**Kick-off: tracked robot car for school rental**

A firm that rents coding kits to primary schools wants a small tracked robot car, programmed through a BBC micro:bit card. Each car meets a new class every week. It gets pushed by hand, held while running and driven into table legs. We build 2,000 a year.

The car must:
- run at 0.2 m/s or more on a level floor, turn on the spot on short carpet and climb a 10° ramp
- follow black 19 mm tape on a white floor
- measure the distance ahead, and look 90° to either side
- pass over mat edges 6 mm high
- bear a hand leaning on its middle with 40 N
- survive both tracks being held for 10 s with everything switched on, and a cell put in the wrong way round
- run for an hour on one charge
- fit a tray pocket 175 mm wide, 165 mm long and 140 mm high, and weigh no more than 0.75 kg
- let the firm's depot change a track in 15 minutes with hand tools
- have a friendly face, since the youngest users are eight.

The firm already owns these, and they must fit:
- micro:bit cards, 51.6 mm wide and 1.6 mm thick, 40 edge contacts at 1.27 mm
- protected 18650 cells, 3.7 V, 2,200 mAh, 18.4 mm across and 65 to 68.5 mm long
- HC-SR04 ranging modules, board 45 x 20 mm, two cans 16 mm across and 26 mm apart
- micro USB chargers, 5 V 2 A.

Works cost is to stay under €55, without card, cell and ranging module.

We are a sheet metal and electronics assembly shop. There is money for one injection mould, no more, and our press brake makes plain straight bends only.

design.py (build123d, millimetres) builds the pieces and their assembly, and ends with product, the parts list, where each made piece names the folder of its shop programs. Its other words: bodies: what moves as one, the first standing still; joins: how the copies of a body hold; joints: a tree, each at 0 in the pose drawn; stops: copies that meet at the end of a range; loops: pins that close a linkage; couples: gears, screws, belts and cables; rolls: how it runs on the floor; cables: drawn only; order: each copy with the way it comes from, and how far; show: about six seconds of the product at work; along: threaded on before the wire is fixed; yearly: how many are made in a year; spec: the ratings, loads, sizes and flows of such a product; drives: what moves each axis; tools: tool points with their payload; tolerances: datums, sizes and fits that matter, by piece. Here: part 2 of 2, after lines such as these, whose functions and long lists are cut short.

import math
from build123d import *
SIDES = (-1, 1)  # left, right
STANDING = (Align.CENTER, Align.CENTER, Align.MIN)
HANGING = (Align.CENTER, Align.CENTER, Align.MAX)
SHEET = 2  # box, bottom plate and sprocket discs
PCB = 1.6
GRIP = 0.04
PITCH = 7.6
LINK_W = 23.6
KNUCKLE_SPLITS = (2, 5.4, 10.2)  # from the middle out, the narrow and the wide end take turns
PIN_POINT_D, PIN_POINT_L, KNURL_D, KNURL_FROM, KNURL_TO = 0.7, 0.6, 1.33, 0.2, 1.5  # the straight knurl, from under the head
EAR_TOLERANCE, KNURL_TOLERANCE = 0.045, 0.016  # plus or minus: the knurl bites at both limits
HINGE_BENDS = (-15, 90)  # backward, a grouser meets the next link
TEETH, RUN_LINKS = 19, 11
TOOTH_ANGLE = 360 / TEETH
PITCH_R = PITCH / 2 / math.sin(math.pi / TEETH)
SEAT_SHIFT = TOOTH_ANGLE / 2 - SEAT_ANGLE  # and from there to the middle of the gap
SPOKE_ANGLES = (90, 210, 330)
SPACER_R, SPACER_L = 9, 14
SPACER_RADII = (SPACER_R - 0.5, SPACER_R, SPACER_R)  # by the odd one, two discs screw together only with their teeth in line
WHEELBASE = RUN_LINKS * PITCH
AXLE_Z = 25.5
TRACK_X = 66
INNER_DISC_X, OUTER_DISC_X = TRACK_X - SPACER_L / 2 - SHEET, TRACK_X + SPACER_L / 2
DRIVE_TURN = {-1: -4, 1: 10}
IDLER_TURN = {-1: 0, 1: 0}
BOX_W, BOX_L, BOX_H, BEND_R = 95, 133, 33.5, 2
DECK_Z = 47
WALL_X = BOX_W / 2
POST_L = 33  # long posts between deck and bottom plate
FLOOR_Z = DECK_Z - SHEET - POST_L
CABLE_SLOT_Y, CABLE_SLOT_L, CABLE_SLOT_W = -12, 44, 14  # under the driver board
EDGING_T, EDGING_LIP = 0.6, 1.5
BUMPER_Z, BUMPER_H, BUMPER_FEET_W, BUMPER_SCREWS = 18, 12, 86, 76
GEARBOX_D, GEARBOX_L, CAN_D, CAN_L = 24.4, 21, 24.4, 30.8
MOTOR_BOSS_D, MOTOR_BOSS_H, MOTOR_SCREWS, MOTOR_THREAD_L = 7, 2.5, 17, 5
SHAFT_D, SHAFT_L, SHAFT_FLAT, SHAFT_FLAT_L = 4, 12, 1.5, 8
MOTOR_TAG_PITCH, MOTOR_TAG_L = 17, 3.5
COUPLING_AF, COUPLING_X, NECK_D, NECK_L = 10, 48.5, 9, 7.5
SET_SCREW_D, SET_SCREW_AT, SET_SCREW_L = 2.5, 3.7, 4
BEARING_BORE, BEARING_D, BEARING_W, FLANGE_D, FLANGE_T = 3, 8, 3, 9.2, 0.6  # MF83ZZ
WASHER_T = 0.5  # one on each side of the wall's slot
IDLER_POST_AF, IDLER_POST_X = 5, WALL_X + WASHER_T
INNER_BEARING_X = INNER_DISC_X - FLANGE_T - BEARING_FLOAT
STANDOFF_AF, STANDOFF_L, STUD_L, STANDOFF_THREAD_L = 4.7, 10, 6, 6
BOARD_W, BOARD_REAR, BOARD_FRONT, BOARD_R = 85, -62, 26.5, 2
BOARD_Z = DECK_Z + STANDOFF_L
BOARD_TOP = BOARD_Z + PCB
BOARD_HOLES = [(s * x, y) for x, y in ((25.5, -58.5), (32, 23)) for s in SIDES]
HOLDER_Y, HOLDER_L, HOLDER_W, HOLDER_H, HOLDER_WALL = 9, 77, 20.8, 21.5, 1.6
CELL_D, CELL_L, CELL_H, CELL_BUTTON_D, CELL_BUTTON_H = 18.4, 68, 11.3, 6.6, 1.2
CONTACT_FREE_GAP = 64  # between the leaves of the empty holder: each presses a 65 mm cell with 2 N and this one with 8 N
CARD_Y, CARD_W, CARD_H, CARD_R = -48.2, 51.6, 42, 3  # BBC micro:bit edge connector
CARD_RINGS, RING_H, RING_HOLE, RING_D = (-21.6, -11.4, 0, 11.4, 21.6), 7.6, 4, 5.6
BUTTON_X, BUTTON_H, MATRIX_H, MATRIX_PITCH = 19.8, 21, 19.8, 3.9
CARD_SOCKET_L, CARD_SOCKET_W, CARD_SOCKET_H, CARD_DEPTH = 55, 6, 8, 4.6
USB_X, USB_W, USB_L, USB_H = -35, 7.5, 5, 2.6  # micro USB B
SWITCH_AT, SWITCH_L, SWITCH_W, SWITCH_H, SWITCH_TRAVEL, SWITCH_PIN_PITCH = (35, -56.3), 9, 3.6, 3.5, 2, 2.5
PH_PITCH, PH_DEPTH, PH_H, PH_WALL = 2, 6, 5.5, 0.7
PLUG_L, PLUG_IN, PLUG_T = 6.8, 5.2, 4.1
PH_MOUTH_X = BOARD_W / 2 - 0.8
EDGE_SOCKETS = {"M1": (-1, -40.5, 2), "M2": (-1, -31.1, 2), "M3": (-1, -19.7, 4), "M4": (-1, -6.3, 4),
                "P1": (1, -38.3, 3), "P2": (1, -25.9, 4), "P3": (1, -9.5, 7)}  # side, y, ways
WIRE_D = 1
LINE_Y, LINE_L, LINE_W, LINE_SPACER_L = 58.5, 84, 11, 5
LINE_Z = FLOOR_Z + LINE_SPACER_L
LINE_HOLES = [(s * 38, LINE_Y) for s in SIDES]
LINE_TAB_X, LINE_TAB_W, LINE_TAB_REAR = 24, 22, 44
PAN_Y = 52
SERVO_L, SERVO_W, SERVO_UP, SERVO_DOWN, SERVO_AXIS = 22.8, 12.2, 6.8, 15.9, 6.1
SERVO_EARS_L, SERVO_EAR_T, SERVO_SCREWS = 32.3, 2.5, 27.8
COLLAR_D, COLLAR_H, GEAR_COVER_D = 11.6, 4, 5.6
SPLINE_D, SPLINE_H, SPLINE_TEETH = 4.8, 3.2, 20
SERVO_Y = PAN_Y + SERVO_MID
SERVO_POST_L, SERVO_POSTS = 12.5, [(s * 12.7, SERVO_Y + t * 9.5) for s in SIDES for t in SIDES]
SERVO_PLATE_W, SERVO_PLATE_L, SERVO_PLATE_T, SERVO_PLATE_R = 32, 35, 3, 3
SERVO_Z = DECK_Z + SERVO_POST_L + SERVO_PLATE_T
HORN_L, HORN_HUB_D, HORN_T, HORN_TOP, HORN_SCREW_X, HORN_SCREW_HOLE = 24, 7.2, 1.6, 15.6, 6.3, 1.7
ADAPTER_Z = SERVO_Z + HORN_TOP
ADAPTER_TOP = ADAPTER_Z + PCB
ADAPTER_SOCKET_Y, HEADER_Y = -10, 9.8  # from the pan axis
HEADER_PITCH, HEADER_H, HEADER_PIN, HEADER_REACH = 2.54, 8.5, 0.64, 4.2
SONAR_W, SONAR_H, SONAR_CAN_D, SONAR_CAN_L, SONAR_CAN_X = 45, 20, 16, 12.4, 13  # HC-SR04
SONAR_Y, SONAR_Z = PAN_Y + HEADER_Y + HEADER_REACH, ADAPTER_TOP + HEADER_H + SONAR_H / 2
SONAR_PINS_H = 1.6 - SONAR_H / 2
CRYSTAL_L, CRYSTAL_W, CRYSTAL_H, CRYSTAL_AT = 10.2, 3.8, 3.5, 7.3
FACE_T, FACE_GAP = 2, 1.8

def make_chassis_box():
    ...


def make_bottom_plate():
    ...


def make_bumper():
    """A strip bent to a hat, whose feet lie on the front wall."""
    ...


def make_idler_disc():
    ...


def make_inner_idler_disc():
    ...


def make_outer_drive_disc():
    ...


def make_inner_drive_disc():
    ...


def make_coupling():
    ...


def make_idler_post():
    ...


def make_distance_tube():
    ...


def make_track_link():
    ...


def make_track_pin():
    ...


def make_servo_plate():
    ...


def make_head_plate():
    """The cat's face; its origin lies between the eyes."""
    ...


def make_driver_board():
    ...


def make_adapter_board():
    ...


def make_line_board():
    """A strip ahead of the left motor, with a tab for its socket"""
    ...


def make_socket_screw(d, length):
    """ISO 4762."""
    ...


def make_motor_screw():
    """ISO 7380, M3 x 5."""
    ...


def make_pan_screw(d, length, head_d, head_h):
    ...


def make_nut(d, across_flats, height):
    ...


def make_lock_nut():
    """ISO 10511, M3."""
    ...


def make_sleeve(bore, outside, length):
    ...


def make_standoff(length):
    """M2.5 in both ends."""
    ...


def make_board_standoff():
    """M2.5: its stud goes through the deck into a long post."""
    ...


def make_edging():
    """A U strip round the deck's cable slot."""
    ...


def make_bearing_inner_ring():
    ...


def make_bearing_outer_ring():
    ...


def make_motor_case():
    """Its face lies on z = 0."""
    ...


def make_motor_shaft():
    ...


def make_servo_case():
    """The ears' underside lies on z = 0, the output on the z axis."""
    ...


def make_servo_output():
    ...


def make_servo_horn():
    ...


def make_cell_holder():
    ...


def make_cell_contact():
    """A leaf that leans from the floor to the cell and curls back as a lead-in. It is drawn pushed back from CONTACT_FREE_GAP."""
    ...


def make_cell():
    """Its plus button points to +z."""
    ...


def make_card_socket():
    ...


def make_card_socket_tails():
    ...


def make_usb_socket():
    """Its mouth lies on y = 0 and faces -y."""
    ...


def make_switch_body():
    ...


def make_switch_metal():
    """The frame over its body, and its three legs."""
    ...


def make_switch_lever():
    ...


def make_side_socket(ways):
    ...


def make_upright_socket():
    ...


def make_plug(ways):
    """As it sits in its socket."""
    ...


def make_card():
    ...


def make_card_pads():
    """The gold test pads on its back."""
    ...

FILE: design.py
def make_card_small_parts():
    """The rows of resistors and capacitors on its back, and the crystal."""
    with BuildPart() as parts:
        for x, y, count in ((17.5, 34.7, 5), (16, 25, 5), (14.2, 22.5, 2), (17, 12.5, 3), (6, 29.5, 3), (-1, 34.6, 3), (-14.4, 18.8, 4), (-15.6, 24.3, 2), (-20, 31, 3)):
            with Locations((x, y, -PCB / 2)):
                with GridLocations(1.6, 0, count, 1):
                    Box(0.6, 1.2, 0.45, align=HANGING)
        with Locations((23.5, 32, -PCB / 2)):
            Box(2, 3.2, 0.8, align=HANGING)
    return parts.part


def make_card_ring():
    with BuildPart() as ring:
        Cylinder(RING_D / 2, PCB + 0.2)
        Cylinder(RING_D, PCB, mode=Mode.SUBTRACT)
        Cylinder(RING_HOLE / 2 + 0.1, PCB)
        Hole(RING_HOLE / 2)
    return ring.part


def make_card_lamps():
    with BuildPart() as lamps:
        with Locations((0, MATRIX_H, PCB / 2)):
            with GridLocations(MATRIX_PITCH, MATRIX_PITCH, 5, 5):
                Box(0.9, 1.7, 0.7, align=STANDING)
    return lamps.part


def make_card_button():
    with BuildPart() as button:
        Box(6.2, 6.2, 3.2, align=STANDING)
        with GridLocations(4.6, 4.6, 2, 2):
            Cylinder(0.5, 3.9, align=STANDING)
        Cylinder(1.75, 4.8, align=STANDING)
    return button.part


def make_card_button_frame():
    with BuildPart() as frame:
        with BuildSketch(Plane.XY.offset(3.2)):
            Rectangle(6.2, 6.2)
            Circle(1.9, mode=Mode.SUBTRACT)
            with GridLocations(4.6, 4.6, 2, 2):
                Circle(0.5 - GRIP / 2, mode=Mode.SUBTRACT)
        extrude(amount=0.3)
        with GridLocations(4.6, 6.2 + 0.8, 2, 2):  # legs
            Box(0.7, 0.8, 1, align=STANDING)
    return frame.part


# ---------------------------------------------------------------- bought: HC-SR04, its back on z = 0, its cans toward -z

def make_sonar_board():
    with BuildPart() as board:
        with BuildSketch():
            Rectangle(SONAR_W, SONAR_H)
            with GridLocations(SONAR_W - 3.6, SONAR_H - 3.6, 2, 2):
                Circle(0.9, mode=Mode.SUBTRACT)
        extrude(amount=-PCB)
    return board.part


def make_sonar_can():
    with BuildPart() as can:
        Cylinder(SONAR_CAN_D / 2, SONAR_CAN_L, align=HANGING)
        fillet(can.edges().sort_by(Axis.Z)[0], 0.6)
        with Locations((0, 0, -SONAR_CAN_L)):
            Cylinder(SONAR_CAN_D / 2 - 1.6, 1.2, align=STANDING, mode=Mode.SUBTRACT)
    return can.part


def make_sonar_mesh():
    with BuildPart() as mesh:
        with Locations((0, 0, 1.2 - SONAR_CAN_L)):
            Cylinder(SONAR_CAN_D / 2 - 1.6, 0.5, align=HANGING)
        with BuildSketch(Plane.XY.offset(0.7 - SONAR_CAN_L)):  # its weave
            with Locations(*[at for at in GridLocations(1, 1, 12, 12).local_locations if at.position.length < SONAR_CAN_D / 2 - 2.2]):
                Rectangle(0.7, 0.7)
        extrude(amount=0.2, mode=Mode.SUBTRACT)
    return mesh.part


def make_sonar_crystal():
    with BuildPart() as crystal:
        with BuildSketch():
            SlotOverall(CRYSTAL_L, CRYSTAL_W)
        extrude(amount=-CRYSTAL_H)
        fillet(crystal.edges().group_by(Axis.Z)[0], 0.5)
    return crystal.part


SONAR_CHIPS = [Location((-17.6, 0, 0)), Location((0, 0, 0)), Location((18.3, 0, 0), (0, 0, 90))]


def make_sonar_chip():
    """SO-14."""
    with BuildPart() as chip:
        Box(8.7, 3.9, 1.6, align=STANDING)
        chamfer(chip.edges().group_by(Axis.Z)[-1], 0.2)
    return chip.part


def make_sonar_small_parts():
    """The chips' legs, the rows of resistors and capacitors, and the solder joints of cans and crystal."""
    with BuildPart() as parts:
        with Locations(*SONAR_CHIPS):
            with GridLocations(1.27, 3.9 + 1.2, 7, 2):
                Box(0.45, 1.2, 0.8, align=STANDING)
        for x, y, count in ((-8, 0, 9), (8.3, 0.4, 8)):
            with Locations((x, y)):
                with GridLocations(0, 1.8, 1, count):
                    Box(2.4, 1, 0.6, align=STANDING)
        with Locations((-17, 8.3), (-13.6, 8.3), (-10.8, 8.9), (-20, 5), (-16.8, 5), (-20, -5.2), (-16.8, -5.6), (-14.4, -8.4), (-11, -8.4), (18.3, 6.2), (18.3, -6.2)):
            Box(2.4, 1, 0.6, align=STANDING)
        with GridLocations(2 * SONAR_CAN_X, 10, 2, 2):
            Cone(1, 0.4, 1.2, align=STANDING)
        with Locations(*[(s * 2.4, CRYSTAL_AT) for s in SIDES]):
            Cone(0.7, 0.3, 0.9, align=STANDING)
    return parts.part


def make_sonar_header():
    with BuildPart() as header:
        with Locations((0, SONAR_PINS_H)):
            Box(4 * HEADER_PITCH, 2.5, 2.5, align=STANDING)
    return header.part


def make_sonar_pin():
    with BuildPart() as pin:
        with BuildSketch(Plane.YZ):
            with BuildLine():
                FilletPolyline((SONAR_PINS_H, 2.5), (SONAR_PINS_H, HEADER_REACH), (SONAR_PINS_H - 7.5, HEADER_REACH), radius=0.9)
            trace(line_width=HEADER_PIN)
        extrude(amount=HEADER_PIN / 2, both=True)
    return pin.part


def make_header_socket():
    with BuildPart() as socket:
        Box(4 * HEADER_PITCH + 0.5, 2.5, HEADER_H, align=STANDING)
        with GridLocations(HEADER_PITCH, 0, 4, 1):
            Box(0.6, 0.4, PCB + 1.2, align=HANGING)
        with Locations((0, 0, HEADER_H)):
            with GridLocations(HEADER_PITCH, 0, 4, 1):
                Box(HEADER_PIN - GRIP, HEADER_PIN - GRIP, 6.5, align=HANGING, mode=Mode.SUBTRACT)
    return socket.part


# ---------------------------------------------------------------- places

FLIP = Rot(180, 0, 0)


def axle(side, y, teeth=0):
    """On a wheel's axis in the robot's middle: z points out to that side, y up."""
    return Plane((0, y, AXLE_Z), x_dir=(0, side, 0), z_dir=(side, 0, 0)).location * Rot(0, 0, teeth * TOOTH_ANGLE)


def up(z):
    return Pos(0, 0, z)


MOTORS = [axle(s, -s * WHEELBASE / 2) for s in SIDES]
# The tracks are taut for running ahead: the drive wheels' teeth bear on the barrels, and the barrels on the idlers' teeth.
DRIVES = [axle(s, -s * WHEELBASE / 2, DRIVE_TURN[s]) * Rot(0, 0, -s * SEAT_SHIFT) for s in SIDES]
AXLES = [axle(s, s * WHEELBASE / 2) for s in SIDES]
IDLERS = [axle(s, s * WHEELBASE / 2, IDLER_TURN[s]) * Rot(0, 0, s * SEAT_SHIFT) for s in SIDES]
SPOKES = [wheel * Rot(0, 0, angle) * Pos(r, 0) for wheel in DRIVES + IDLERS for r, angle in zip(SPACER_RADII, SPOKE_ANGLES)]
BEARING_SEATS = [up(INNER_BEARING_X), up(OUTER_DISC_X + SHEET + FLANGE_T) * FLIP]
BUMPER_HOLES = [Pos(s * BUMPER_SCREWS / 2, BOX_L / 2, BUMPER_Z + BUMPER_H / 2) * Rot(-90, 0, 0) for s in SIDES]  # on the wall's face, z points ahead


def track_hinges():
    """The pins of one track, in the robot's middle plane: from the middle of the upper run, round the rear wheel, forward and round the front wheel."""
    seat = lambda y, k: Vector(0, y, AXLE_Z) + Vector(0, 0, PITCH_R).rotate(Axis.X, k * TOOTH_ANGLE)
    step, half = Vector(0, PITCH, 0), (TEETH + 1) // 2
    rear = [seat(-WHEELBASE / 2, k) for k in range(half)]
    lower = [seat(-WHEELBASE / 2, half) + step * k for k in range(RUN_LINKS)]
    front = [seat(WHEELBASE / 2, k) for k in range(half, TEETH)]
    upper = [seat(WHEELBASE / 2, 0) - step * k for k in range(RUN_LINKS)]
    return upper[-REAR_TOP:] + rear + lower + front + upper[:-REAR_TOP]


REAR_TOP = RUN_LINKS // 2  # the hinge that lies in the top of the rear wheel
HINGES = track_hinges()
TREADS = [(b - a).normalized().rotate(Axis.X, -90) for a, b in zip(HINGES, HINGES[1:] + HINGES[:1])]
LINKS = [Plane(at + Vector(s * TRACK_X, 0, 0), x_dir=(-1, 0, 0), z_dir=out).location for s in SIDES for at, out in zip(HINGES, TREADS)]
PINS = [Plane(at + Vector(s * (TRACK_X + LINK_W / 2), 0, 0), z_dir=(s, 0, 0)).location for s in SIDES for at in HINGES]
SOCKETS = {name: Plane((s * PH_MOUTH_X, y, BOARD_Z), x_dir=(0, -s, 0), z_dir=(0, 0, -1)).location for name, (s, y, _) in EDGE_SOCKETS.items()}
LINE_SOCKET = Pos(LINE_TAB_X, LINE_TAB_REAR + 0.8, LINE_Z + PCB)
HEAD_SOCKET = Pos(0, PAN_Y + ADAPTER_SOCKET_Y - PH_H / 2, ADAPTER_TOP + PH_DEPTH) * Rot(-90, 0, 0)
HOLDER = Pos(0, HOLDER_Y, BOARD_TOP)
CELL = HOLDER * up(CELL_H) * Rot(0, -90, 0)
CARD = Pos(0, CARD_Y, BOARD_TOP + CARD_SOCKET_H - CARD_DEPTH) * Rot(90, 0, 0)
CARD_BUTTONS = [CARD * Pos(s * BUTTON_X, BUTTON_H, PCB / 2) for s in SIDES] + [CARD * Pos(-10.5, CARD_H - 4, -PCB / 2) * FLIP]
CARD_TOP_BACK = CARD * Pos(0, CARD_H, -PCB / 2) * FLIP
SERVO = Pos(0, PAN_Y, SERVO_Z)
SERVO_EARS = [Pos(0, SERVO_Y + s * SERVO_SCREWS / 2, SERVO_Z) for s in SIDES]
SONAR = Pos(0, SONAR_Y, SONAR_Z) * Rot(90, 0, 0)
SONAR_CANS = [SONAR * Pos(s * SONAR_CAN_X, 0, -PCB) for s in SIDES]


def copies(piece, places):
    return [place * piece for place in places]


def at_height(points, z):
    return [Pos(x, y, z) for x, y in points]


if __name__ == "__main__":
    screw_m25 = make_socket_screw(2.5, 6)
    assembly = Compound(children=[
        make_chassis_box(),  # Chassis box-1
        up(FLOOR_Z - SHEET) * make_bottom_plate(),  # Bottom plate-1
        up(BUMPER_Z) * make_bumper(),  # Bumper-1
        *copies(make_socket_screw(2.5, 8), [b * up(SHEET) for b in BUMPER_HOLES]),  # Bumper screw
        *copies(make_nut(2.5, 5, 2), [b * up(-SHEET) * FLIP for b in BUMPER_HOLES]),  # Bumper nut
        Pos(0, CABLE_SLOT_Y, DECK_Z - SHEET) * make_edging(),  # Slot grommet-1
        *copies(make_board_standoff(), at_height(BOARD_HOLES, DECK_Z)),  # Board standoff
        *copies(make_standoff(POST_L), at_height(BOARD_HOLES, FLOOR_Z)),  # Long post
        *copies(screw_m25, [p * FLIP for p in at_height(BOARD_HOLES, FLOOR_Z - SHEET)]),  # Plate screw
        *copies(make_motor_case(), [m * up(WALL_X - SHEET) for m in MOTORS]),  # Motor case
        *copies(make_motor_shaft(), [d * up(WALL_X - SHEET) for d in DRIVES]),  # Motor shaft
        *copies(make_motor_screw(), [m * Pos(s * MOTOR_SCREWS / 2, 0, WALL_X) for m in MOTORS for s in SIDES]),  # Motor screw
        *copies(make_coupling(), [d * up(COUPLING_X) for d in DRIVES]),  # Coupling
        *copies(make_pan_screw(SET_SCREW_D, SET_SCREW_L, 5, 2.1), [d * Pos(0, -SHAFT_FLAT - SET_SCREW_L, COUPLING_X + SET_SCREW_AT) * Rot(90, 0, 0) for d in DRIVES]),  # Coupling screw
        *copies(make_inner_drive_disc(), [d * up(INNER_DISC_X) for d in DRIVES]),  # Inner drive disc
        *copies(make_outer_drive_disc(), [d * up(OUTER_DISC_X) for d in DRIVES]),  # Outer drive disc
        *copies(make_socket_screw(3, 6), [d * up(OUTER_DISC_X + SHEET) for d in DRIVES]),  # Hub screw
        *copies(make_inner_idler_disc(), [i * up(INNER_DISC_X + SHEET) * Rot(0, 180, 0) for i in IDLERS]),  # Inner idler disc
        *copies(make_idler_disc(), [i * up(OUTER_DISC_X) for i in IDLERS]),  # Idler disc
        *copies(make_standoff(SPACER_L), [s * up(INNER_DISC_X + SHEET) for s in SPOKES]),  # Disc spacer
        *copies(screw_m25, [s * up(INNER_DISC_X) * FLIP for s in SPOKES]),  # Inner disc screw
        *copies(screw_m25, [s * up(OUTER_DISC_X + SHEET) for s in SPOKES]),  # Outer disc screw
        *copies(make_bearing_outer_ring(), [a * seat for a in AXLES for seat in BEARING_SEATS]),  # Bearing outer ring
        *copies(make_bearing_inner_ring(), [a * seat for a in AXLES for seat in BEARING_SEATS]),  # Bearing inner ring
        *copies(make_distance_tube(), [a * up(INNER_BEARING_X + BEARING_W) for a in AXLES]),  # Distance tube
        *copies(make_idler_post(), [a * up(IDLER_POST_X) for a in AXLES]),  # Idler post
        *copies(make_sleeve(3.2, 7, WASHER_T), [a * up(WALL_X) for a in AXLES]),  # Post washer
        *copies(make_socket_screw(3, 35), [a * up(OUTER_DISC_X + SHEET + FLANGE_T) for a in AXLES]),  # Axle screw
        *copies(make_sleeve(3.2, 7, WASHER_T), [a * up(WALL_X - SHEET) * FLIP for a in AXLES]),  # Axle washer
        *copies(make_lock_nut(), [a * up(WALL_X - SHEET - WASHER_T) * FLIP for a in AXLES]),  # Axle nut
        *copies(make_track_link(), LINKS),  # Track link
        *copies(make_track_pin(), PINS),  # Track pin
        up(BOARD_Z) * make_driver_board(),  # Driver board-1
        *copies(screw_m25, at_height(BOARD_HOLES, BOARD_TOP)),  # Board screw
        HOLDER * make_cell_holder(),  # Cell holder-1
        *copies(make_cell_contact(), [HOLDER * Rot(0, 0, 180), HOLDER]),  # Cell contact
        CELL * make_cell(),  # Cell-1
        Pos(0, CARD_Y, BOARD_TOP) * make_card_socket(),  # Card socket-1
        Pos(0, CARD_Y, BOARD_TOP) * make_card_socket_tails(),  # Card socket tails-1
        Pos(USB_X, BOARD_REAR - 0.3, BOARD_TOP) * make_usb_socket(),  # Charging socket-1
        Pos(*SWITCH_AT, BOARD_TOP) * make_switch_body(),  # Switch body-1
        Pos(*SWITCH_AT, BOARD_TOP) * make_switch_metal(),  # Switch metal-1
        Pos(*SWITCH_AT, BOARD_TOP) * Pos(SWITCH_TRAVEL / 2, 0) * make_switch_lever(),  # Switch lever-1
        *copies(make_side_socket(2), [SOCKETS["M1"], SOCKETS["M2"]]),  # Motor socket
        SOCKETS["P1"] * make_side_socket(3),  # Servo socket-1
        *copies(make_side_socket(4), [SOCKETS["P2"], SOCKETS["M3"], SOCKETS["M4"]]),  # Four-way socket
        *copies(make_side_socket(7), [SOCKETS["P3"], LINE_SOCKET]),  # Line socket
        *copies(make_plug(2), [SOCKETS["M1"], SOCKETS["M2"]]),  # Motor plug
        SOCKETS["P1"] * make_plug(3),  # Servo plug-1
        *copies(make_plug(4), [SOCKETS["P2"], HEAD_SOCKET]),  # Sonar plug
        *copies(make_plug(7), [SOCKETS["P3"], LINE_SOCKET]),  # Line plug
        CARD * make_card(),  # Card-1
        *copies(make_card_ring(), [CARD * Pos(x, RING_H) for x in CARD_RINGS]),  # Card ring
        CARD * make_card_lamps(),  # Card lamps-1
        CARD * make_card_pads(),  # Card pads-1
        CARD * make_card_small_parts(),  # Card small parts-1
        *copies(make_card_button(), CARD_BUTTONS),  # Card button
        *copies(make_card_button_frame(), CARD_BUTTONS),  # Card button frame
        CARD_TOP_BACK * Pos(0, -0.8) * make_usb_socket(),  # Card USB socket-1
        CARD_TOP_BACK * Pos(-20, 0) * make_side_socket(2),  # Card battery socket-1
        up(LINE_Z) * make_line_board(),  # Line board-1
        *copies(make_sleeve(2.7, 5, LINE_SPACER_L), at_height(LINE_HOLES, FLOOR_Z)),  # Line spacer
        *copies(make_socket_screw(2.5, 12), [p * FLIP for p in at_height(LINE_HOLES, FLOOR_Z - SHEET)]),  # Line screw
        *copies(make_nut(2.5, 5, 2), at_height(LINE_HOLES, LINE_Z + PCB)),  # Line nut
        *copies(make_standoff(SERVO_POST_L), at_height(SERVO_POSTS, DECK_Z)),  # Servo post
        *copies(screw_m25, [p * FLIP for p in at_height(SERVO_POSTS, DECK_Z - SHEET)]),  # Servo post screw
        Pos(0, SERVO_Y, SERVO_Z - SERVO_PLATE_T) * make_servo_plate(),  # Servo plate-1
        *copies(make_socket_screw(2.5, 8), at_height(SERVO_POSTS, SERVO_Z)),  # Servo plate screw
        SERVO * make_servo_case(),  # Servo case-1
        SERVO * make_servo_output(),  # Servo output-1
        SERVO * make_servo_horn(),  # Servo horn-1
        SERVO * up(HORN_TOP - 0.6) * make_pan_screw(2, 5, 4, 1.6),  # Horn screw-1
        *copies(make_pan_screw(2, 8, 4, 1.6), [e * up(SERVO_EAR_T) for e in SERVO_EARS]),  # Servo screw
        *copies(make_nut(2, 4, 1.6), [e * up(-SERVO_PLATE_T) * FLIP for e in SERVO_EARS]),  # Servo nut
        Pos(0, PAN_Y, ADAPTER_Z) * make_adapter_board(),  # Adapter board-1
        *copies(make_pan_screw(1.6, 5, 3.2, 1.3), [Pos(s * HORN_SCREW_X, PAN_Y, ADAPTER_TOP) for s in SIDES]),  # Adapter screw
        *copies(make_nut(1.6, 3.2, 1.3), [Pos(s * HORN_SCREW_X, PAN_Y, ADAPTER_Z - HORN_T) * FLIP for s in SIDES]),  # Adapter nut
        HEAD_SOCKET * make_upright_socket(),  # Head socket-1
        Pos(0, PAN_Y + HEADER_Y, ADAPTER_TOP) * make_header_socket(),  # Header socket-1
        SONAR * make_sonar_board(),  # Sonar board-1
        *copies(make_sonar_can(), SONAR_CANS),  # Sonar can
        *copies(make_sonar_mesh(), SONAR_CANS),  # Sonar mesh
        SONAR * Pos(0, CRYSTAL_AT, -PCB) * make_sonar_crystal(),  # Sonar crystal-1
        *copies(make_sonar_chip(), [SONAR * chip for chip in SONAR_CHIPS]),  # Sonar chip
        SONAR * make_sonar_small_parts(),  # Sonar small parts-1
        SONAR * make_sonar_header(),  # Sonar header-1
        *copies(make_sonar_pin(), [SONAR * Pos((k - 1.5) * HEADER_PITCH, 0) for k in range(4)]),  # Sonar pin
        SONAR * up(-PCB - FACE_GAP - FACE_T) * make_head_plate(),  # Head plate-1
    ])


# ---------------------------------------------------------------- product

def named(piece, *numbers):
    return [f"{piece}-{n}" for n in numbers]


def four(piece):
    return named(piece, 1, 2, 3, 4)


def female(d, pitch, start, end):
    return {"male": False, "d": d, "pitch": pitch, "from": start, "to": end}


def made(folder, material, finish, **more):
    return {"folder": folder, "material": material, "finish": finish, **more}


def bought(name, material, finish, grams, **more):
    return {"bought": name, "material": material, "finish": finish, "grams": grams, **more}


def standard(name):
    return {"bought": name, "finish": "stainless steel"}


def standoff(length, grams):
    ends = [female(2.5, 0.45, [0, 0, 0], [0, 0, STANDOFF_THREAD_L]), female(2.5, 0.45, [0, 0, length], [0, 0, length - STANDOFF_THREAD_L])]
    return bought(f"hexagon standoff M2.5 x {length}, female-female, brass", "brass", "brass", grams, threads=ends)


def ph(part, ways, grams):
    return bought(f"JST PH {part}, {ways} ways, 2 A", "PA6", "#f1ecdc plastic", grams)


ALUMINIUM, ANODISED, PLATE_BLUE, BOARD_BLUE = "aluminium 5052-H32", "#2358f0 anodised aluminium", "#1478ff plastic", "#123c78 plastic"

GEAR_MOTOR = "gear motor 25GA-370, 6 V, spur gearbox 45:1, 162 rpm, stall 0.13 N m at 0.6 A"
SG90 = "hobby servo micro 9 g SG90, 4.8 V, plastic gears, 180 deg, 0.15 N m"
BEARING = "flanged ball bearing MF83ZZ 3 x 8 x 3"
HOLDER_UNIT = f"battery holder 1 x 18650 for a circuit board, 77 x 21, leaves {CONTACT_FREE_GAP} apart when empty, for cells 65 to 68.5 long"
CARD_SOCKET = "micro:bit edge socket, 40 contacts at 1.27, upright"
SWITCH = "slide switch SPDT 9 x 3.6, surface mount, 2 mm travel"
MICROBIT = "BBC micro:bit controller card, 3.3 V"
HC_SR04 = "ultrasonic ranging module HC-SR04, 5 V 15 mA, 2 to 400 cm"

PIECES = {
    "Chassis box": made("chassis_box", ALUMINIUM, ANODISED),
    "Bottom plate": made("bottom_plate", ALUMINIUM, ANODISED),
    "Bumper": made("bumper", ALUMINIUM, ANODISED),
    "Idler disc": made("idler_disc", ALUMINIUM, ANODISED),
    "Inner idler disc": made("inner_idler_disc", ALUMINIUM, ANODISED),
    "Inner drive disc": made("inner_drive_disc", ALUMINIUM, ANODISED),
    "Outer drive disc": made("outer_drive_disc", ALUMINIUM, ANODISED),
    "Coupling": made("coupling", "brass C360", "brass"),
    "Idler post": made("idler_post", "brass C360", "brass"),
    "Distance tube": made("distance_tube", "brass C360", "brass"),
    "Track link": made("track_link", "PA6", "black plastic"),
    "Track pin": made("track_pin", "stainless steel 304", "blackened steel"),
    "Servo plate": made("servo_plate", "acrylic", PLATE_BLUE),
    "Head plate": made("head_plate", "PC", PLATE_BLUE),
    "Driver board": made("driver_board", "FR4", BOARD_BLUE),
    "Adapter board": made("adapter_board", "FR4", BOARD_BLUE),
    "Line board": made("line_board", "FR4", BOARD_BLUE),
    **{name: standard("ISO4762 M2.5x6") for name in ("Plate screw", "Inner disc screw", "Outer disc screw", "Board screw", "Servo post screw")},
    "Servo plate screw": standard("ISO4762 M2.5x8"),
    "Bumper screw": standard("ISO4762 M2.5x8"),
    "Bumper nut": standard("ISO4032 M2.5"),
    "Line screw": standard("ISO4762 M2.5x12"),
    "Line nut": standard("ISO4032 M2.5"),
    "Motor screw": standard("ISO7380 M3x5"),
    "Coupling screw": standard("ISO7045 M2.5x4"),
    "Hub screw": standard("ISO4762 M3x6"),
    "Axle screw": standard("ISO4762 M3x35"),
    **{name: standard("ISO7089 M3") for name in ("Axle washer", "Post washer")},
    "Axle nut": standard("ISO10511 M3"),
    "Horn screw": standard("ISO7045 M2x5"),
    "Servo screw": standard("ISO7045 M2x8"),
    "Servo nut": standard("ISO4032 M2"),
    "Adapter screw": standard("ISO7045 M1.6x5"),
    "Adapter nut": standard("ISO4032 M1.6"),
    "Board standoff": bought("male-female hexagon standoff M2.5 x 10 + 6, brass", "brass", "brass", 1.6,
                             threads=[female(2.5, 0.45, [0, 0, STANDOFF_L], [0, 0, STANDOFF_L - STANDOFF_THREAD_L]),
                                      {"male": True, "d": 2.5, "pitch": 0.45, "from": [0, 0, 0], "to": [0, 0, -STUD_L]}]),
    "Long post": standoff(POST_L, 4.9),
    "Disc spacer": standoff(SPACER_L, 1.8),
    "Servo post": standoff(SERVO_POST_L, 1.5),
    "Slot grommet": bought("grommet edging strip for 2 mm sheet, EPDM, cut to 104 mm", "rubber", "black rubber", 0.5),
    "Line spacer": bought("spacer sleeve 2.7 x 5 x 5, nylon", "PA6", "white plastic", 0.1),
    "Bearing outer ring": bought(BEARING, "bearing steel", "stainless steel", 0.5),
    "Bearing inner ring": bought(BEARING, "bearing steel", "stainless steel", 0.2),
    "Motor case": bought(GEAR_MOTOR, "steel", "zinc steel", 70,
                         threads=[female(3, 0.5, [s * MOTOR_SCREWS / 2, 0, 0], [s * MOTOR_SCREWS / 2, 0, -MOTOR_THREAD_L]) for s in SIDES]),
    "Motor shaft": bought(GEAR_MOTOR, "steel", "stainless steel", 2),
    "Servo case": bought(SG90, "ABS", "#1420c8 plastic", 8.3),
    "Servo output": bought(SG90, "acetal (POM)", "white plastic", 0.4,
                           threads=[female(2, 0.4, [0, 0, SERVO_UP + COLLAR_H + SPLINE_H], [0, 0, SERVO_UP + COLLAR_H + SPLINE_H - 4.5])]),
    "Servo horn": bought(SG90, "PA6", "white plastic", 0.4),
    "Cell holder": bought(HOLDER_UNIT, "PA6", "black plastic", 7),
    "Cell contact": bought(HOLDER_UNIT, "stainless spring steel 301", "chrome", 0.22, flexible=True),
    "Cell": bought("lithium-ion cell 18650, 3.7 V 2200 mAh, charge 2.2 A, discharge 4.4 A, with protection circuit", "steel", "#1e8cff plastic", 45),
    "Card socket": bought(CARD_SOCKET, "PBT-GF30", "black plastic", 3.5),
    "Card socket tails": bought(CARD_SOCKET, "phosphor bronze", "zinc steel", 0.06),
    "Charging socket": bought("micro USB B socket, surface mount, high current, 5 V 3 A", "steel", "chrome", 0.3),
    "Switch body": bought(SWITCH, "PA6", "black plastic", 0.15),
    "Switch metal": bought(SWITCH, "steel", "chrome", 0.15),
    "Switch lever": bought(SWITCH, "acetal (POM)", "black plastic", 0.05),
    "Motor socket": ph("side-entry socket", 2, 0.3),
    "Servo socket": ph("side-entry socket", 3, 0.4),
    "Four-way socket": ph("side-entry socket", 4, 0.5),
    "Line socket": ph("side-entry socket", 7, 0.8),
    "Head socket": ph("top-entry socket", 4, 0.4),
    "Motor plug": ph("plug", 2, 0.2),
    "Servo plug": ph("plug", 3, 0.2),
    "Sonar plug": ph("plug", 4, 0.3),
    "Line plug": ph("plug", 7, 0.5),
    "Header socket": bought("upright socket strip for the sonar, 4 ways at 2.54", "PBT-GF30", "black plastic", 0.4),
    "Card": bought(MICROBIT, "FR4", "#2c2c2e plastic", 6.5),
    "Card ring": bought(MICROBIT, "copper", "gold", 0.03),
    "Card lamps": bought(MICROBIT, "PC", "#f1ecdc plastic", 0.1),
    "Card pads": bought(MICROBIT, "copper", "gold", 0.04),
    "Card small parts": bought(MICROBIT, "copper", "zinc steel", 0.08),
    "Card button": bought(MICROBIT, "PA6", "#2a2022 plastic", 0.2),
    "Card button frame": bought(MICROBIT, "steel", "zinc steel", 0.05),
    "Card USB socket": bought(MICROBIT, "steel", "chrome", 0.3),
    "Card battery socket": bought(MICROBIT, "PA6", "#f1ecdc plastic", 0.3),
    "Sonar board": bought(HC_SR04, "FR4", BOARD_BLUE, 2.7),
    "Sonar can": bought(HC_SR04, "aluminium", "aluminium", 2.2),
    "Sonar mesh": bought(HC_SR04, "PA6", "black plastic", 0.05),
    "Sonar crystal": bought(HC_SR04, "steel", "chrome", 0.4),
    "Sonar chip": bought(HC_SR04, "bakelite", "black plastic", 0.13),
    "Sonar small parts": bought(HC_SR04, "copper", "zinc steel", 0.2),
    "Sonar header": bought(HC_SR04, "PBT-GF30", "black plastic", 0.1),
    "Sonar pin": bought(HC_SR04, "brass", "zinc steel", 0.04),
}

LOOP = len(HINGES)
SIDE_NAMES = {-1: "left", 1: "right"}
CARD_PARTS = ["Card-1", *named("Card ring", 1, 2, 3, 4, 5), "Card lamps-1", *named("Card button", 1, 2, 3), *named("Card button frame", 1, 2, 3),
              "Card pads-1", "Card small parts-1", "Card USB socket-1", "Card battery socket-1"]
SONAR_PARTS = ["Sonar board-1", *named("Sonar can", 1, 2), *named("Sonar mesh", 1, 2), "Sonar crystal-1", *named("Sonar chip", 1, 2, 3),
               "Sonar small parts-1", "Sonar header-1", *four("Sonar pin")]
EDGE_SOCKET_COPIES = [*named("Motor socket", 1, 2), "Servo socket-1", *named("Four-way socket", 1, 2, 3), "Line socket-1"]
PLUGGED = [("Motor plug-1", "Motor socket-1"), ("Motor plug-2", "Motor socket-2"), ("Servo plug-1", "Servo socket-1"), ("Sonar plug-1", "Four-way socket-1"),
           ("Line plug-1", "Line socket-1"), ("Line plug-2", "Line socket-2"), ("Sonar plug-2", "Head socket-1")]


def wheel_hardware(wheel):
    """Spacers, inner screws and outer screws of wheel 1 to 4."""
    return [named(piece, *range(3 * wheel - 2, 3 * wheel + 1)) for piece in ("Disc spacer", "Inner disc screw", "Outer disc screw")]


def track_links(n):
    return named("Track link", *range((n - 1) * LOOP + 1, n * LOOP + 1))


def put(names, way, travel):
    return {"put": [names] if isinstance(names, str) else names, "from": list(way), "travel": travel}


ABOVE, BELOW = (0, 0, 1), (0, 0, -1)
bodies, joints, drives, running_gear = {"frame": ["Chassis box-1"]}, [], [], []
for n, side in enumerate(SIDES, 1):
    name, out, inward = SIDE_NAMES[side], (side, 0, 0), (-side, 0, 0)
    inner, outer = 2 * n - 1, 2 * n  # an idler's bearings
    bodies[f"{name} drive wheel"] = [f"{piece}-{n}" for piece in ("Motor shaft", "Coupling", "Coupling screw", "Inner drive disc", "Outer drive disc", "Hub screw")] + sum(wheel_hardware(n), [])
    bodies[f"{name} idler wheel"] = [f"Idler disc-{n}", f"Inner idler disc-{n}"] + named("Bearing outer ring", inner, outer) + sum(wheel_hardware(n + 2), [])
    for wheel, y in (("drive", -side * WHEELBASE / 2), ("idler", side * WHEELBASE / 2)):
        joints.append({"name": f"{name} {wheel}", "type": "hinge", "on": "frame", "moves": f"{name} {wheel} wheel", "at": [side * TRACK_X, y, AXLE_Z], "axis": [-1, 0, 0]})
    # Behind the rail's diode the motor has 4.6 V: 124 rpm, 0.30 m/s at the track, and 0.44 A stalled through the bridge.
    drives.append({"joint": f"{name} drive", "by": [f"Motor case-{n}", f"Motor shaft-{n}"], "rated": 0.05, "peak": 0.095, "speed": 745, "brake": False})
    spacers, inner_screws, outer_screws = wheel_hardware(n)
    # Two 6 mm rods, laid across in gaps of both discs, hold the teeth in line while a wheel's screws are tightened.
    running_gear += [
        {"put": [f"Motor case-{n}", f"Motor shaft-{n}"], "path": [[-side * (SHAFT_L + 1), 0, 0], [0, 0, -40]]},
        put(named("Motor screw", inner, outer), out, 10),
        put(f"Coupling-{n}", out, 15),
        put(f"Coupling screw-{n}", -Plane(DRIVES[n - 1]).y_dir, 10),
        {"group": f"{name} sprocket", "steps": [{"put": [f"Inner drive disc-{n}"]}, put(spacers, out, 10), put(inner_screws, inward, 10),
                                                put(f"Outer drive disc-{n}", out, 10), put(outer_screws, out, 10)]},
        put(f"@{name} sprocket", out, 30),
        put(f"Hub screw-{n}", out, 10)]
    spacers, inner_screws, outer_screws = wheel_hardware(n + 2)
    # The axle screw pilots the tube and the sliding bearing, and lines up both seats before the inner disc is screwed fast.
    running_gear += [
        {"group": f"{name} idler", "steps": [{"put": [f"Idler disc-{n}"]}, put([f"Bearing outer ring-{outer}", f"Bearing inner ring-{outer}"], out, 10),
                                             put(spacers, inward, 10), put(outer_screws, out, 10), put(f"Axle screw-{n}", out, 40),
                                             put(f"Distance tube-{n}", inward, 35), put(f"Inner idler disc-{n}", inward, 20),
                                             put([f"Bearing outer ring-{inner}", f"Bearing inner ring-{inner}"], inward, 20),
                                             put(f"Idler post-{n}", inward, 20), put(inner_screws, inward, 10), put(f"Post washer-{n}", inward, 10)]},
        put(f"@{name} idler", out, 15),
        put(f"Axle washer-{n}", inward, 8),
        put(f"Axle nut-{n}", inward, 8)]
bodies["head"] = ["Servo output-1", "Servo horn-1", "Horn screw-1", "Adapter board-1", *named("Adapter screw", 1, 2), *named("Adapter nut", 1, 2),
                  "Head socket-1", "Sonar plug-2", "Header socket-1", *SONAR_PARTS, "Head plate-1"]
bodies["switch lever"] = ["Switch lever-1"]
joints += [{"name": "head pan", "type": "hinge", "on": "frame", "moves": "head", "at": [0, PAN_Y, ADAPTER_Z], "axis": [0, 0, 1], "range": [-90, 90]},
           {"name": "power switch", "type": "slide", "on": "frame", "moves": "switch lever", "at": [*SWITCH_AT, BOARD_TOP + SWITCH_H], "axis": [-1, 0, 0],
            "range": [0, SWITCH_TRAVEL]}]
drives.append({"joint": "head pan", "by": ["Servo case-1", "Servo output-1"], "rated": 0.05, "peak": 0.15, "speed": 500, "brake": False})


def link_heading(k, teeth=0):
    """Degrees through which link k has turned from the upper run, once the track has run forward by so many teeth."""
    laps, place = divmod(k + 0.5 - teeth, LOOP)
    wrapped = lambda links: min(max(links, 0), TEETH / 2)
    return 360 * laps + TOOTH_ANGLE * (wrapped(place - REAR_TOP) + wrapped(place - REAR_TOP - TEETH / 2 - RUN_LINKS))


def hinge_bend(k, teeth=0):
    """Degrees between the two links at hinge k."""
    return link_heading(k, teeth) - link_heading(k - 1, teeth)


# Each track is a closed chain that runs round endlessly, driven by the seats of its own drive wheel, and it turns its idler.
LEADERS = {-1: LOOP - RUN_LINKS + REAR_TOP, 1: REAR_TOP + TEETH // 2}  # that barrel's pin: on top of the front wheel, and under the rear one
loops, couples = [], []
for n, side in enumerate(SIDES, 1):
    name, leader = SIDE_NAMES[side], LEADERS[side]
    link = lambda k: f"{name} link {k % LOOP + 1}"
    pin = lambda k: {"at": list(HINGES[k] + Vector(side * TRACK_X, 0, 0)), "axis": [1, 0, 0]}
    for k in range(LOOP):
        bodies[link(k)] = [f"{piece}-{(n - 1) * LOOP + k + 1}" for piece in ("Track link", "Track pin")]
    joints.append({"name": f"{name} seat", "type": "hinge", "on": f"{name} drive wheel", "moves": link(leader - 1), **pin(leader),
                   "range": [0, HINGE_BENDS[1]], "limp": True})
    joints += [{"name": f"{name} pin {k + 1}", "type": "hinge", "on": link(k - 1), "moves": link(k), **pin(k),
                "range": [round(end - hinge_bend(k), 1) for end in HINGE_BENDS], "limp": True} for k in ((leader + j) % LOOP for j in range(LOOP - 1))]
    loops.append({"between": [link(leader - 2), link(leader - 1)], **pin(leader - 1)})
    couples.append({"follows": f"{name} idler", "drive": f"{name} drive", "ratio": 1, "between": [f"Idler disc-{n}", f"Outer drive disc-{n}"],
                    "belt": track_links(n)[LEADERS[-side] - 1]})


FORWARD, BACKWARD, STILL = range(1, TEETH + 1), range(TEETH - 1, -1, -1), [0] * TEETH


def run_tracks(left, right):
    steps = []
    for places in zip(left, right):
        move = {}
        for side, half_teeth in zip(SIDES, places):
            name, leader, teeth = SIDE_NAMES[side], LEADERS[side], half_teeth / 2
            move[f"{name} drive"] = teeth * TOOTH_ANGLE
            move[f"{name} seat"] = round(link_heading(leader - 1, teeth) - link_heading(leader - 1) + teeth * TOOTH_ANGLE, 3)
            move |= {f"{name} pin {k + 1}": round(hinge_bend(k, teeth) - hinge_bend(k), 3) for k in range(LOOP) if k != leader - 1}
        steps.append({"move": move, "seconds": 0.06, "steady": True})
    return steps


# A track is pinned on the bench, laid round its wheels and closed by its last pin. The idler is then drawn out in its slot
# until a finger presses the upper run down 5 to 7 mm, which is the 1 mm of slack as drawn, and clamped.
tracks = []
for n, side in enumerate(SIDES, 1):
    *laid, closing = track_links(n)
    tracks += [put(link, out, 8) for link, out in zip(laid, TREADS)]
    tracks.append({"put": [closing], "turn": {"at": list(HINGES[-1]), "axis": [1, 0, 0], "angle": 90}, "path": [[0, 0, -8], [side * 30, 0, 0]]})
    tracks.append(put(named("Track pin", *range((n - 1) * LOOP + 1, n * LOOP + 1)), (side, 0, 0), 30))


def flat_cable(colours, stations):
    """Wires side by side through stations of (body, middle, direction, step from wire to wire)."""
    places = [k - (len(colours) - 1) / 2 for k in range(len(colours))]
    return [{"d": WIRE_D, "finish": f"{colour} plastic",
             "through": [[body, list(Vector(middle) + Vector(step) * place), list(Vector(way).normalized())] for body, middle, way, step in stations]}
            for colour, place in zip(colours, places)]


def from_plug(socket):
    """Out of a plug at the board's edge, down, and back under the board."""
    side, y, _ = EDGE_SOCKETS[socket]
    back, high = PH_MOUTH_X + PLUG_L - PLUG_IN, BOARD_Z - PH_H / 2
    bend = (high - ON_DECK) / 2
    return [("frame", (side * (back - 2.2), y, high), (side, 0, 0), (0, PH_PITCH, 0)),
            ("frame", (side * back, y, high), (side, 0, 0), (0, PH_PITCH, 0)),
            ("frame", (side * (back + bend), y, high - bend), BELOW, (0, PH_PITCH - 0.1, 0)),
            ("frame", (side * back, y, ON_DECK), (-side, 0, 0), (0, PH_PITCH - 0.3, 0))]


def motor_leads(socket, side, stations):
    """Two wires that part above the motor and come down on its tags."""
    x, y = side * (WALL_X - SHEET - GEARBOX_L - CAN_L - MOTOR_TAG_L + 1), -side * WHEELBASE / 2
    leads = flat_cable(["white", "light grey"], from_plug(socket) + stations)
    for lead, tag in zip(leads, (side, -side)):
        lead["through"].append(["frame", [x, y + tag * MOTOR_TAG_PITCH / 2, AXLE_Z + 1], list(BELOW)])
    return leads


ON_DECK, LAY = DECK_Z + 0.7, 1.1 * WIRE_D
ON_EDGING = ON_DECK + EDGING_T
AHEAD, ASTERN = (0, 1, 0), (0, -1, 0)
RISER_Y = (BOARD_FRONT + SERVO_Y - SERVO_PLATE_L / 2) / 2  # between the driver board and the servo plate
HEAD_PLUG = Vector(0, PAN_Y + ADAPTER_SOCKET_Y, ADAPTER_TOP + PH_DEPTH + PLUG_L - PLUG_IN)
LINE_PLUG = LINE_SOCKET.position + Vector(0, PLUG_IN - PLUG_L, PH_H / 2)
SERVO_LEAD = Vector(0, PAN_Y + SERVO_AXIS - 1.6, SERVO_Z + 4.5 - SERVO_DOWN)
BLUE_AND_WHITE = ["white", "#8cc8f5"] * 4

# Rails: cell 3.7 V, 4 A at most, through a 5 A fuse (F1) and its protection (U5, Q21 to Q28), which trips at 4.7 A and blocks it if reversed.
#   USB 5 V 2 A charges it with 2.1 A through U4, which watches the thermistor RT1.
#   5 V, 2.4 A, boosted by U4 and switched by Q3 under SW1: motor rail, servo, sonar, lamps; 2.0 A with all stalled and lit.
#   Motor rail 4.6 V, 0.9 A, from 5 V through a 3 A diode, clamped at 8 V against motors that are pushed round: bridges Q11 to Q18, driven by U1.
#   3.3 V, 0.6 A, from U6: PWM chip U2, converter U3, line sensor, buzzer, and through a diode the card (A1), whose own USB lead
#   so feeds nothing back. SW1 off cuts all drives.
# Right motor, 0.44 A stalled: U2's outputs 1 and 2, bridge Q11 to Q14 (4 A), socket M1. Left motor: outputs 3 and 4, Q15 to Q18, socket M2.
# No brakes or encoders.
# Servo, 0.7 A stalled: 5 V and U2's output 0, socket P1. Sonar, 15 mA: card pins P1 and P2, socket P2.
# Line sensor, 50 mA: U3's inputs 0 to 4, socket P3. Both sensor cables join pin 1 to pin 1. Plugs and wires bear 2 A.
cables = [
    *motor_leads("M1", 1, [("frame", (-24, -39, ON_DECK), (1, 0.4, 0), (-0.4, LAY, 0)), ("frame", (-6, -19, ON_EDGING), AHEAD, (-LAY, 0, 0)),
                           ("frame", (-6, -14, ON_DECK - 5), BELOW, (-LAY, 0, 0)), ("frame", (-7, -20, ON_DECK - 10.5), ASTERN, (-LAY, 0, 0))]),
    *motor_leads("M2", -1, [("frame", (-28, -30, ON_DECK), (1, 0.3, 0), (-0.3, LAY, 0)), ("frame", (-13, -19, ON_EDGING), AHEAD, (-LAY, 0, 0)),
                            ("frame", (-13, -10, ON_DECK - 7), (0, 1, -1), (-LAY, 0, 0)), ("frame", (-2, 5, ON_DECK - 12), (1, 1, 0), (-0.8, 0.8, 0)),
                            ("frame", (9, 20, ON_DECK - 11), AHEAD, (-LAY, 0, 0))]),
    *flat_cable(["#6b3a1e", "red", "orange"], from_plug("P1") + [
        ("frame", (24, -37, ON_DECK), (-1, 0.3, 0), (0.3, LAY, 0)), ("frame", (3, -19, ON_EDGING), AHEAD, (LAY, 0, 0)),
        ("frame", (2, -5, DECK_Z - 6), AHEAD, (LAY, 0, 0)), ("frame", SERVO_LEAD + Vector(0, -2.5, -9), AHEAD, (LAY, 0, 0)),
        ("frame", SERVO_LEAD + Vector(0, 3.2, -3.2), ABOVE, (LAY, 0, 0)), ("frame", SERVO_LEAD, ASTERN, (LAY, 0, 0))]),
    *flat_cable(BLUE_AND_WHITE[:4], from_plug("P2") + [
        ("frame", (35, -25.9, ON_DECK), (-1, 0, 0), (0, LAY, 0)), ("frame", (27, -16, ON_DECK + 2), AHEAD, (LAY, 0, 0)),
        ("frame", (17, 2, ON_DECK + 1), (-1, 0, 0), (0, LAY, 0)), ("frame", (2, 2, ON_DECK + 2), (-1, 0, 0), (0, 0, LAY)),  # half a twist under the board
        ("frame", (-14, 2, ON_DECK), (-1, 0, 0), (0, -LAY, 0)),  # this bight pays out as the head pans
        ("frame", (-20, 8, ON_DECK), AHEAD, (-LAY, 0, 0)), ("frame", (-11, 15, ON_DECK), (1, 0, 0), (0, LAY, 0)),
        ("frame", (-2, RISER_Y - 5, ON_DECK + 1), AHEAD, (-LAY, 0, 0)), ("frame", (-2, RISER_Y, ON_DECK + 6), ABOVE, (-LAY, 0, 0)),
        ("frame", (-2, RISER_Y, SERVO_Z), ABOVE, (-LAY, 0, 0)), ("frame", (2.5, RISER_Y - 1, ADAPTER_Z + 11), ABOVE, (-LAY, 0, 0)),
        ("head", HEAD_PLUG + Vector(0, 0, 2), BELOW, (-PH_PITCH, 0, 0)),
        ("head", HEAD_PLUG - Vector(0, 0, 2.2), BELOW, (-PH_PITCH, 0, 0))]),
    *flat_cable(BLUE_AND_WHITE[:7], from_plug("P3") + [
        ("frame", (22, CABLE_SLOT_Y, ON_EDGING), (-1, 0, 0), (0, LAY, 0)), ("frame", (15, CABLE_SLOT_Y, ON_DECK - 6), BELOW, (0, LAY, 0)),
        ("frame", (21, CABLE_SLOT_Y + 4, LINE_PLUG.Z + 3), (0.5, 1, -0.5), (-LAY, 0.4, 0)), ("frame", LINE_PLUG - Vector(0, 16, 0), AHEAD, (-LAY, 0, 0)),
        ("frame", LINE_PLUG, AHEAD, (-PH_PITCH, 0, 0)), ("frame", LINE_PLUG + Vector(0, 2.2, 0), AHEAD, (-PH_PITCH, 0, 0))]),
]

product = {
    "name": "Tracked micro:bit robot car",
    "yearly": 2000,
    "pieces": PIECES,
    "bodies": bodies,
    "joints": joints,
    "loops": loops,
    "couples": couples,
    "drives": drives,
    "stops": [{"joint": "power switch", "at": at, "between": ["Switch lever-1", "Switch body-1"]} for at in (0, SWITCH_TRAVEL)],
    # Coupling, hub, disc, motor and bumper screws are set with medium threadlocker; those on acrylic are drawn up lightly. Neither is listed
    "joins": [*[[f"Track pin-{k}", f"Track link-{k}", "press"] for k in range(1, 2 * LOOP + 1)],
              *[[f"Bearing outer ring-{2 * n}", f"Idler disc-{n}", "press"] for n in (1, 2)],
              *[[part, "Driver board-1", "solder"] for part in ("Cell contact-1", "Cell contact-2", "Card socket tails-1", "Charging socket-1", "Switch metal-1", *EDGE_SOCKET_COPIES)],
              *[[part, "Card-1", "solder"] for part in ("Card lamps-1", "Card small parts-1", *named("Card button", 1, 2, 3), "Card USB socket-1", "Card battery socket-1")],
              ["Card pads-1", "Card-1", "glue"],  # the card's own copper foil, bonded to its laminate
              *[[f"Card button frame-{k}", f"Card button-{k}", "press"] for k in (1, 2, 3)],  # staked by the button's maker
              ["Line socket-2", "Line board-1", "solder"], ["Head socket-1", "Adapter board-1", "solder"], ["Header socket-1", "Adapter board-1", "solder"],
              *[[contact, "Cell holder-1", "press"] for contact in named("Cell contact", 1, 2)],
              *[["Head plate-1", can, "press"] for can in named("Sonar can", 1, 2)],
              ["Cell-1", "Cell holder-1", "snap"],
              # Plugs, sonar and card are held by sprung contacts, and pull out by hand
              *[[plug, socket, "press"] for plug, socket in PLUGGED],
              *[[pin, "Header socket-1", "press"] for pin in four("Sonar pin")],
              ["Card-1", "Card socket-1", "press"]],
    # The motors come with their leads soldered on; all leads are fed through the deck before their plugs go in, which no step lists
    "order": [
        {"put": ["Chassis box-1"]},
        put("Slot grommet-1", ABOVE, 10),
        put("Bumper-1", (0, 1, 0), 10), put(named("Bumper screw", 1, 2), (0, 1, 0), 15), put(named("Bumper nut", 1, 2), (0, -1, 0), 8),
        put(four("Servo post"), ABOVE, 10), put(four("Servo post screw"), BELOW, 40),
        put(four("Board standoff"), ABOVE, 10),
        *running_gear,
        put(four("Long post"), BELOW, 40),
        *tracks,
        {"group": "servo", "steps": [{"put": ["Servo plate-1"]}, put(["Servo case-1", "Servo output-1"], ABOVE, 20),
                                     put(named("Servo screw", 1, 2), ABOVE, 15), put(named("Servo nut", 1, 2), BELOW, 15)]},
        put("@servo", ABOVE, 25), put(four("Servo plate screw"), ABOVE, 15),
        {"group": "driver", "steps": [{"put": ["Driver board-1"]}, put(EDGE_SOCKET_COPIES, BELOW, 10), put("Charging socket-1", ABOVE, 10),
                                      put(["Switch body-1", "Switch metal-1", "Switch lever-1"], ABOVE, 10), put(["Card socket-1", "Card socket tails-1"], ABOVE, 10),
                                      put(["Cell holder-1", *named("Cell contact", 1, 2)], ABOVE, 10),
                                      put(named("Motor plug", 1, 2), (-1, 0, 0), 10), put(["Servo plug-1", "Sonar plug-1", "Line plug-1"], (1, 0, 0), 10)]},
        put("@driver", ABOVE, 30), put(four("Board screw"), ABOVE, 25),
        {"group": "bottom", "steps": [{"put": ["Bottom plate-1"]}, put(named("Line screw", 1, 2), BELOW, 15), put(named("Line spacer", 1, 2), ABOVE, 15),
                                      put("Line board-1", ABOVE, 10), put("Line socket-2", ABOVE, 10), put(named("Line nut", 1, 2), ABOVE, 10),
                                      put("Line plug-2", (0, -1, 0), 10)]},
        put("@bottom", BELOW, 30), put(four("Plate screw"), BELOW, 15),
        {"group": "adapter", "steps": [{"put": ["Adapter board-1"]}, put(["Head socket-1", "Header socket-1"], ABOVE, 10), put("Servo horn-1", BELOW, 10),
                                       put(named("Adapter screw", 1, 2), ABOVE, 15), put(named("Adapter nut", 1, 2), BELOW, 10)]},
        put("@adapter", ABOVE, 15), put("Horn screw-1", ABOVE, 15), put("Sonar plug-2", ABOVE, 10),
        {"group": "sonar", "steps": [{"put": SONAR_PARTS}, put("Head plate-1", (0, 1, 0), 15)]},
        put("@sonar", ABOVE, 15),
        put("Cell-1", ABOVE, 25),
        put(CARD_PARTS, ABOVE, 10)],
    "rolls": {"along": [0, 1, 0], "driven_by": "left drive", "wheels": [["left drive", "Outer drive disc-1"], ["left idler", "Idler disc-1"]]},
    "tools": [{"on": "Sonar board-1", "at": [0, SONAR_Y + PCB + SONAR_CAN_L, SONAR_Z], "payload_kg": 0}],
    "cables": cables,
    "tolerances": {"Track link": {"features": [{"at": [s * (KNUCKLE_SPLITS[-1] + LINK_W / 2) / 2, 0, 0], "size": [-EAR_TOLERANCE, EAR_TOLERANCE]} for s in SIDES]},
                   "Track pin": {"features": [{"at": [KNURL_D / 2, 0, -(KNURL_FROM + KNURL_TO) / 2], "size": [-KNURL_TOLERANCE, KNURL_TOLERANCE]}]}},
    "show": [{"move": {"power switch": SWITCH_TRAVEL}, "light": True, "seconds": 0.4}, *run_tracks(FORWARD, FORWARD),
             {"move": {"head pan": 90}, "seconds": 0.7}, {"move": {"head pan": -90}, "seconds": 1.2}, {"move": {"head pan": 0}, "seconds": 0.7},
             *run_tracks(BACKWARD, BACKWARD), *run_tracks(STILL, FORWARD)],
    "spec": {"size": [157, 158, 124], "grams": 690, "volts": 3.7},
}
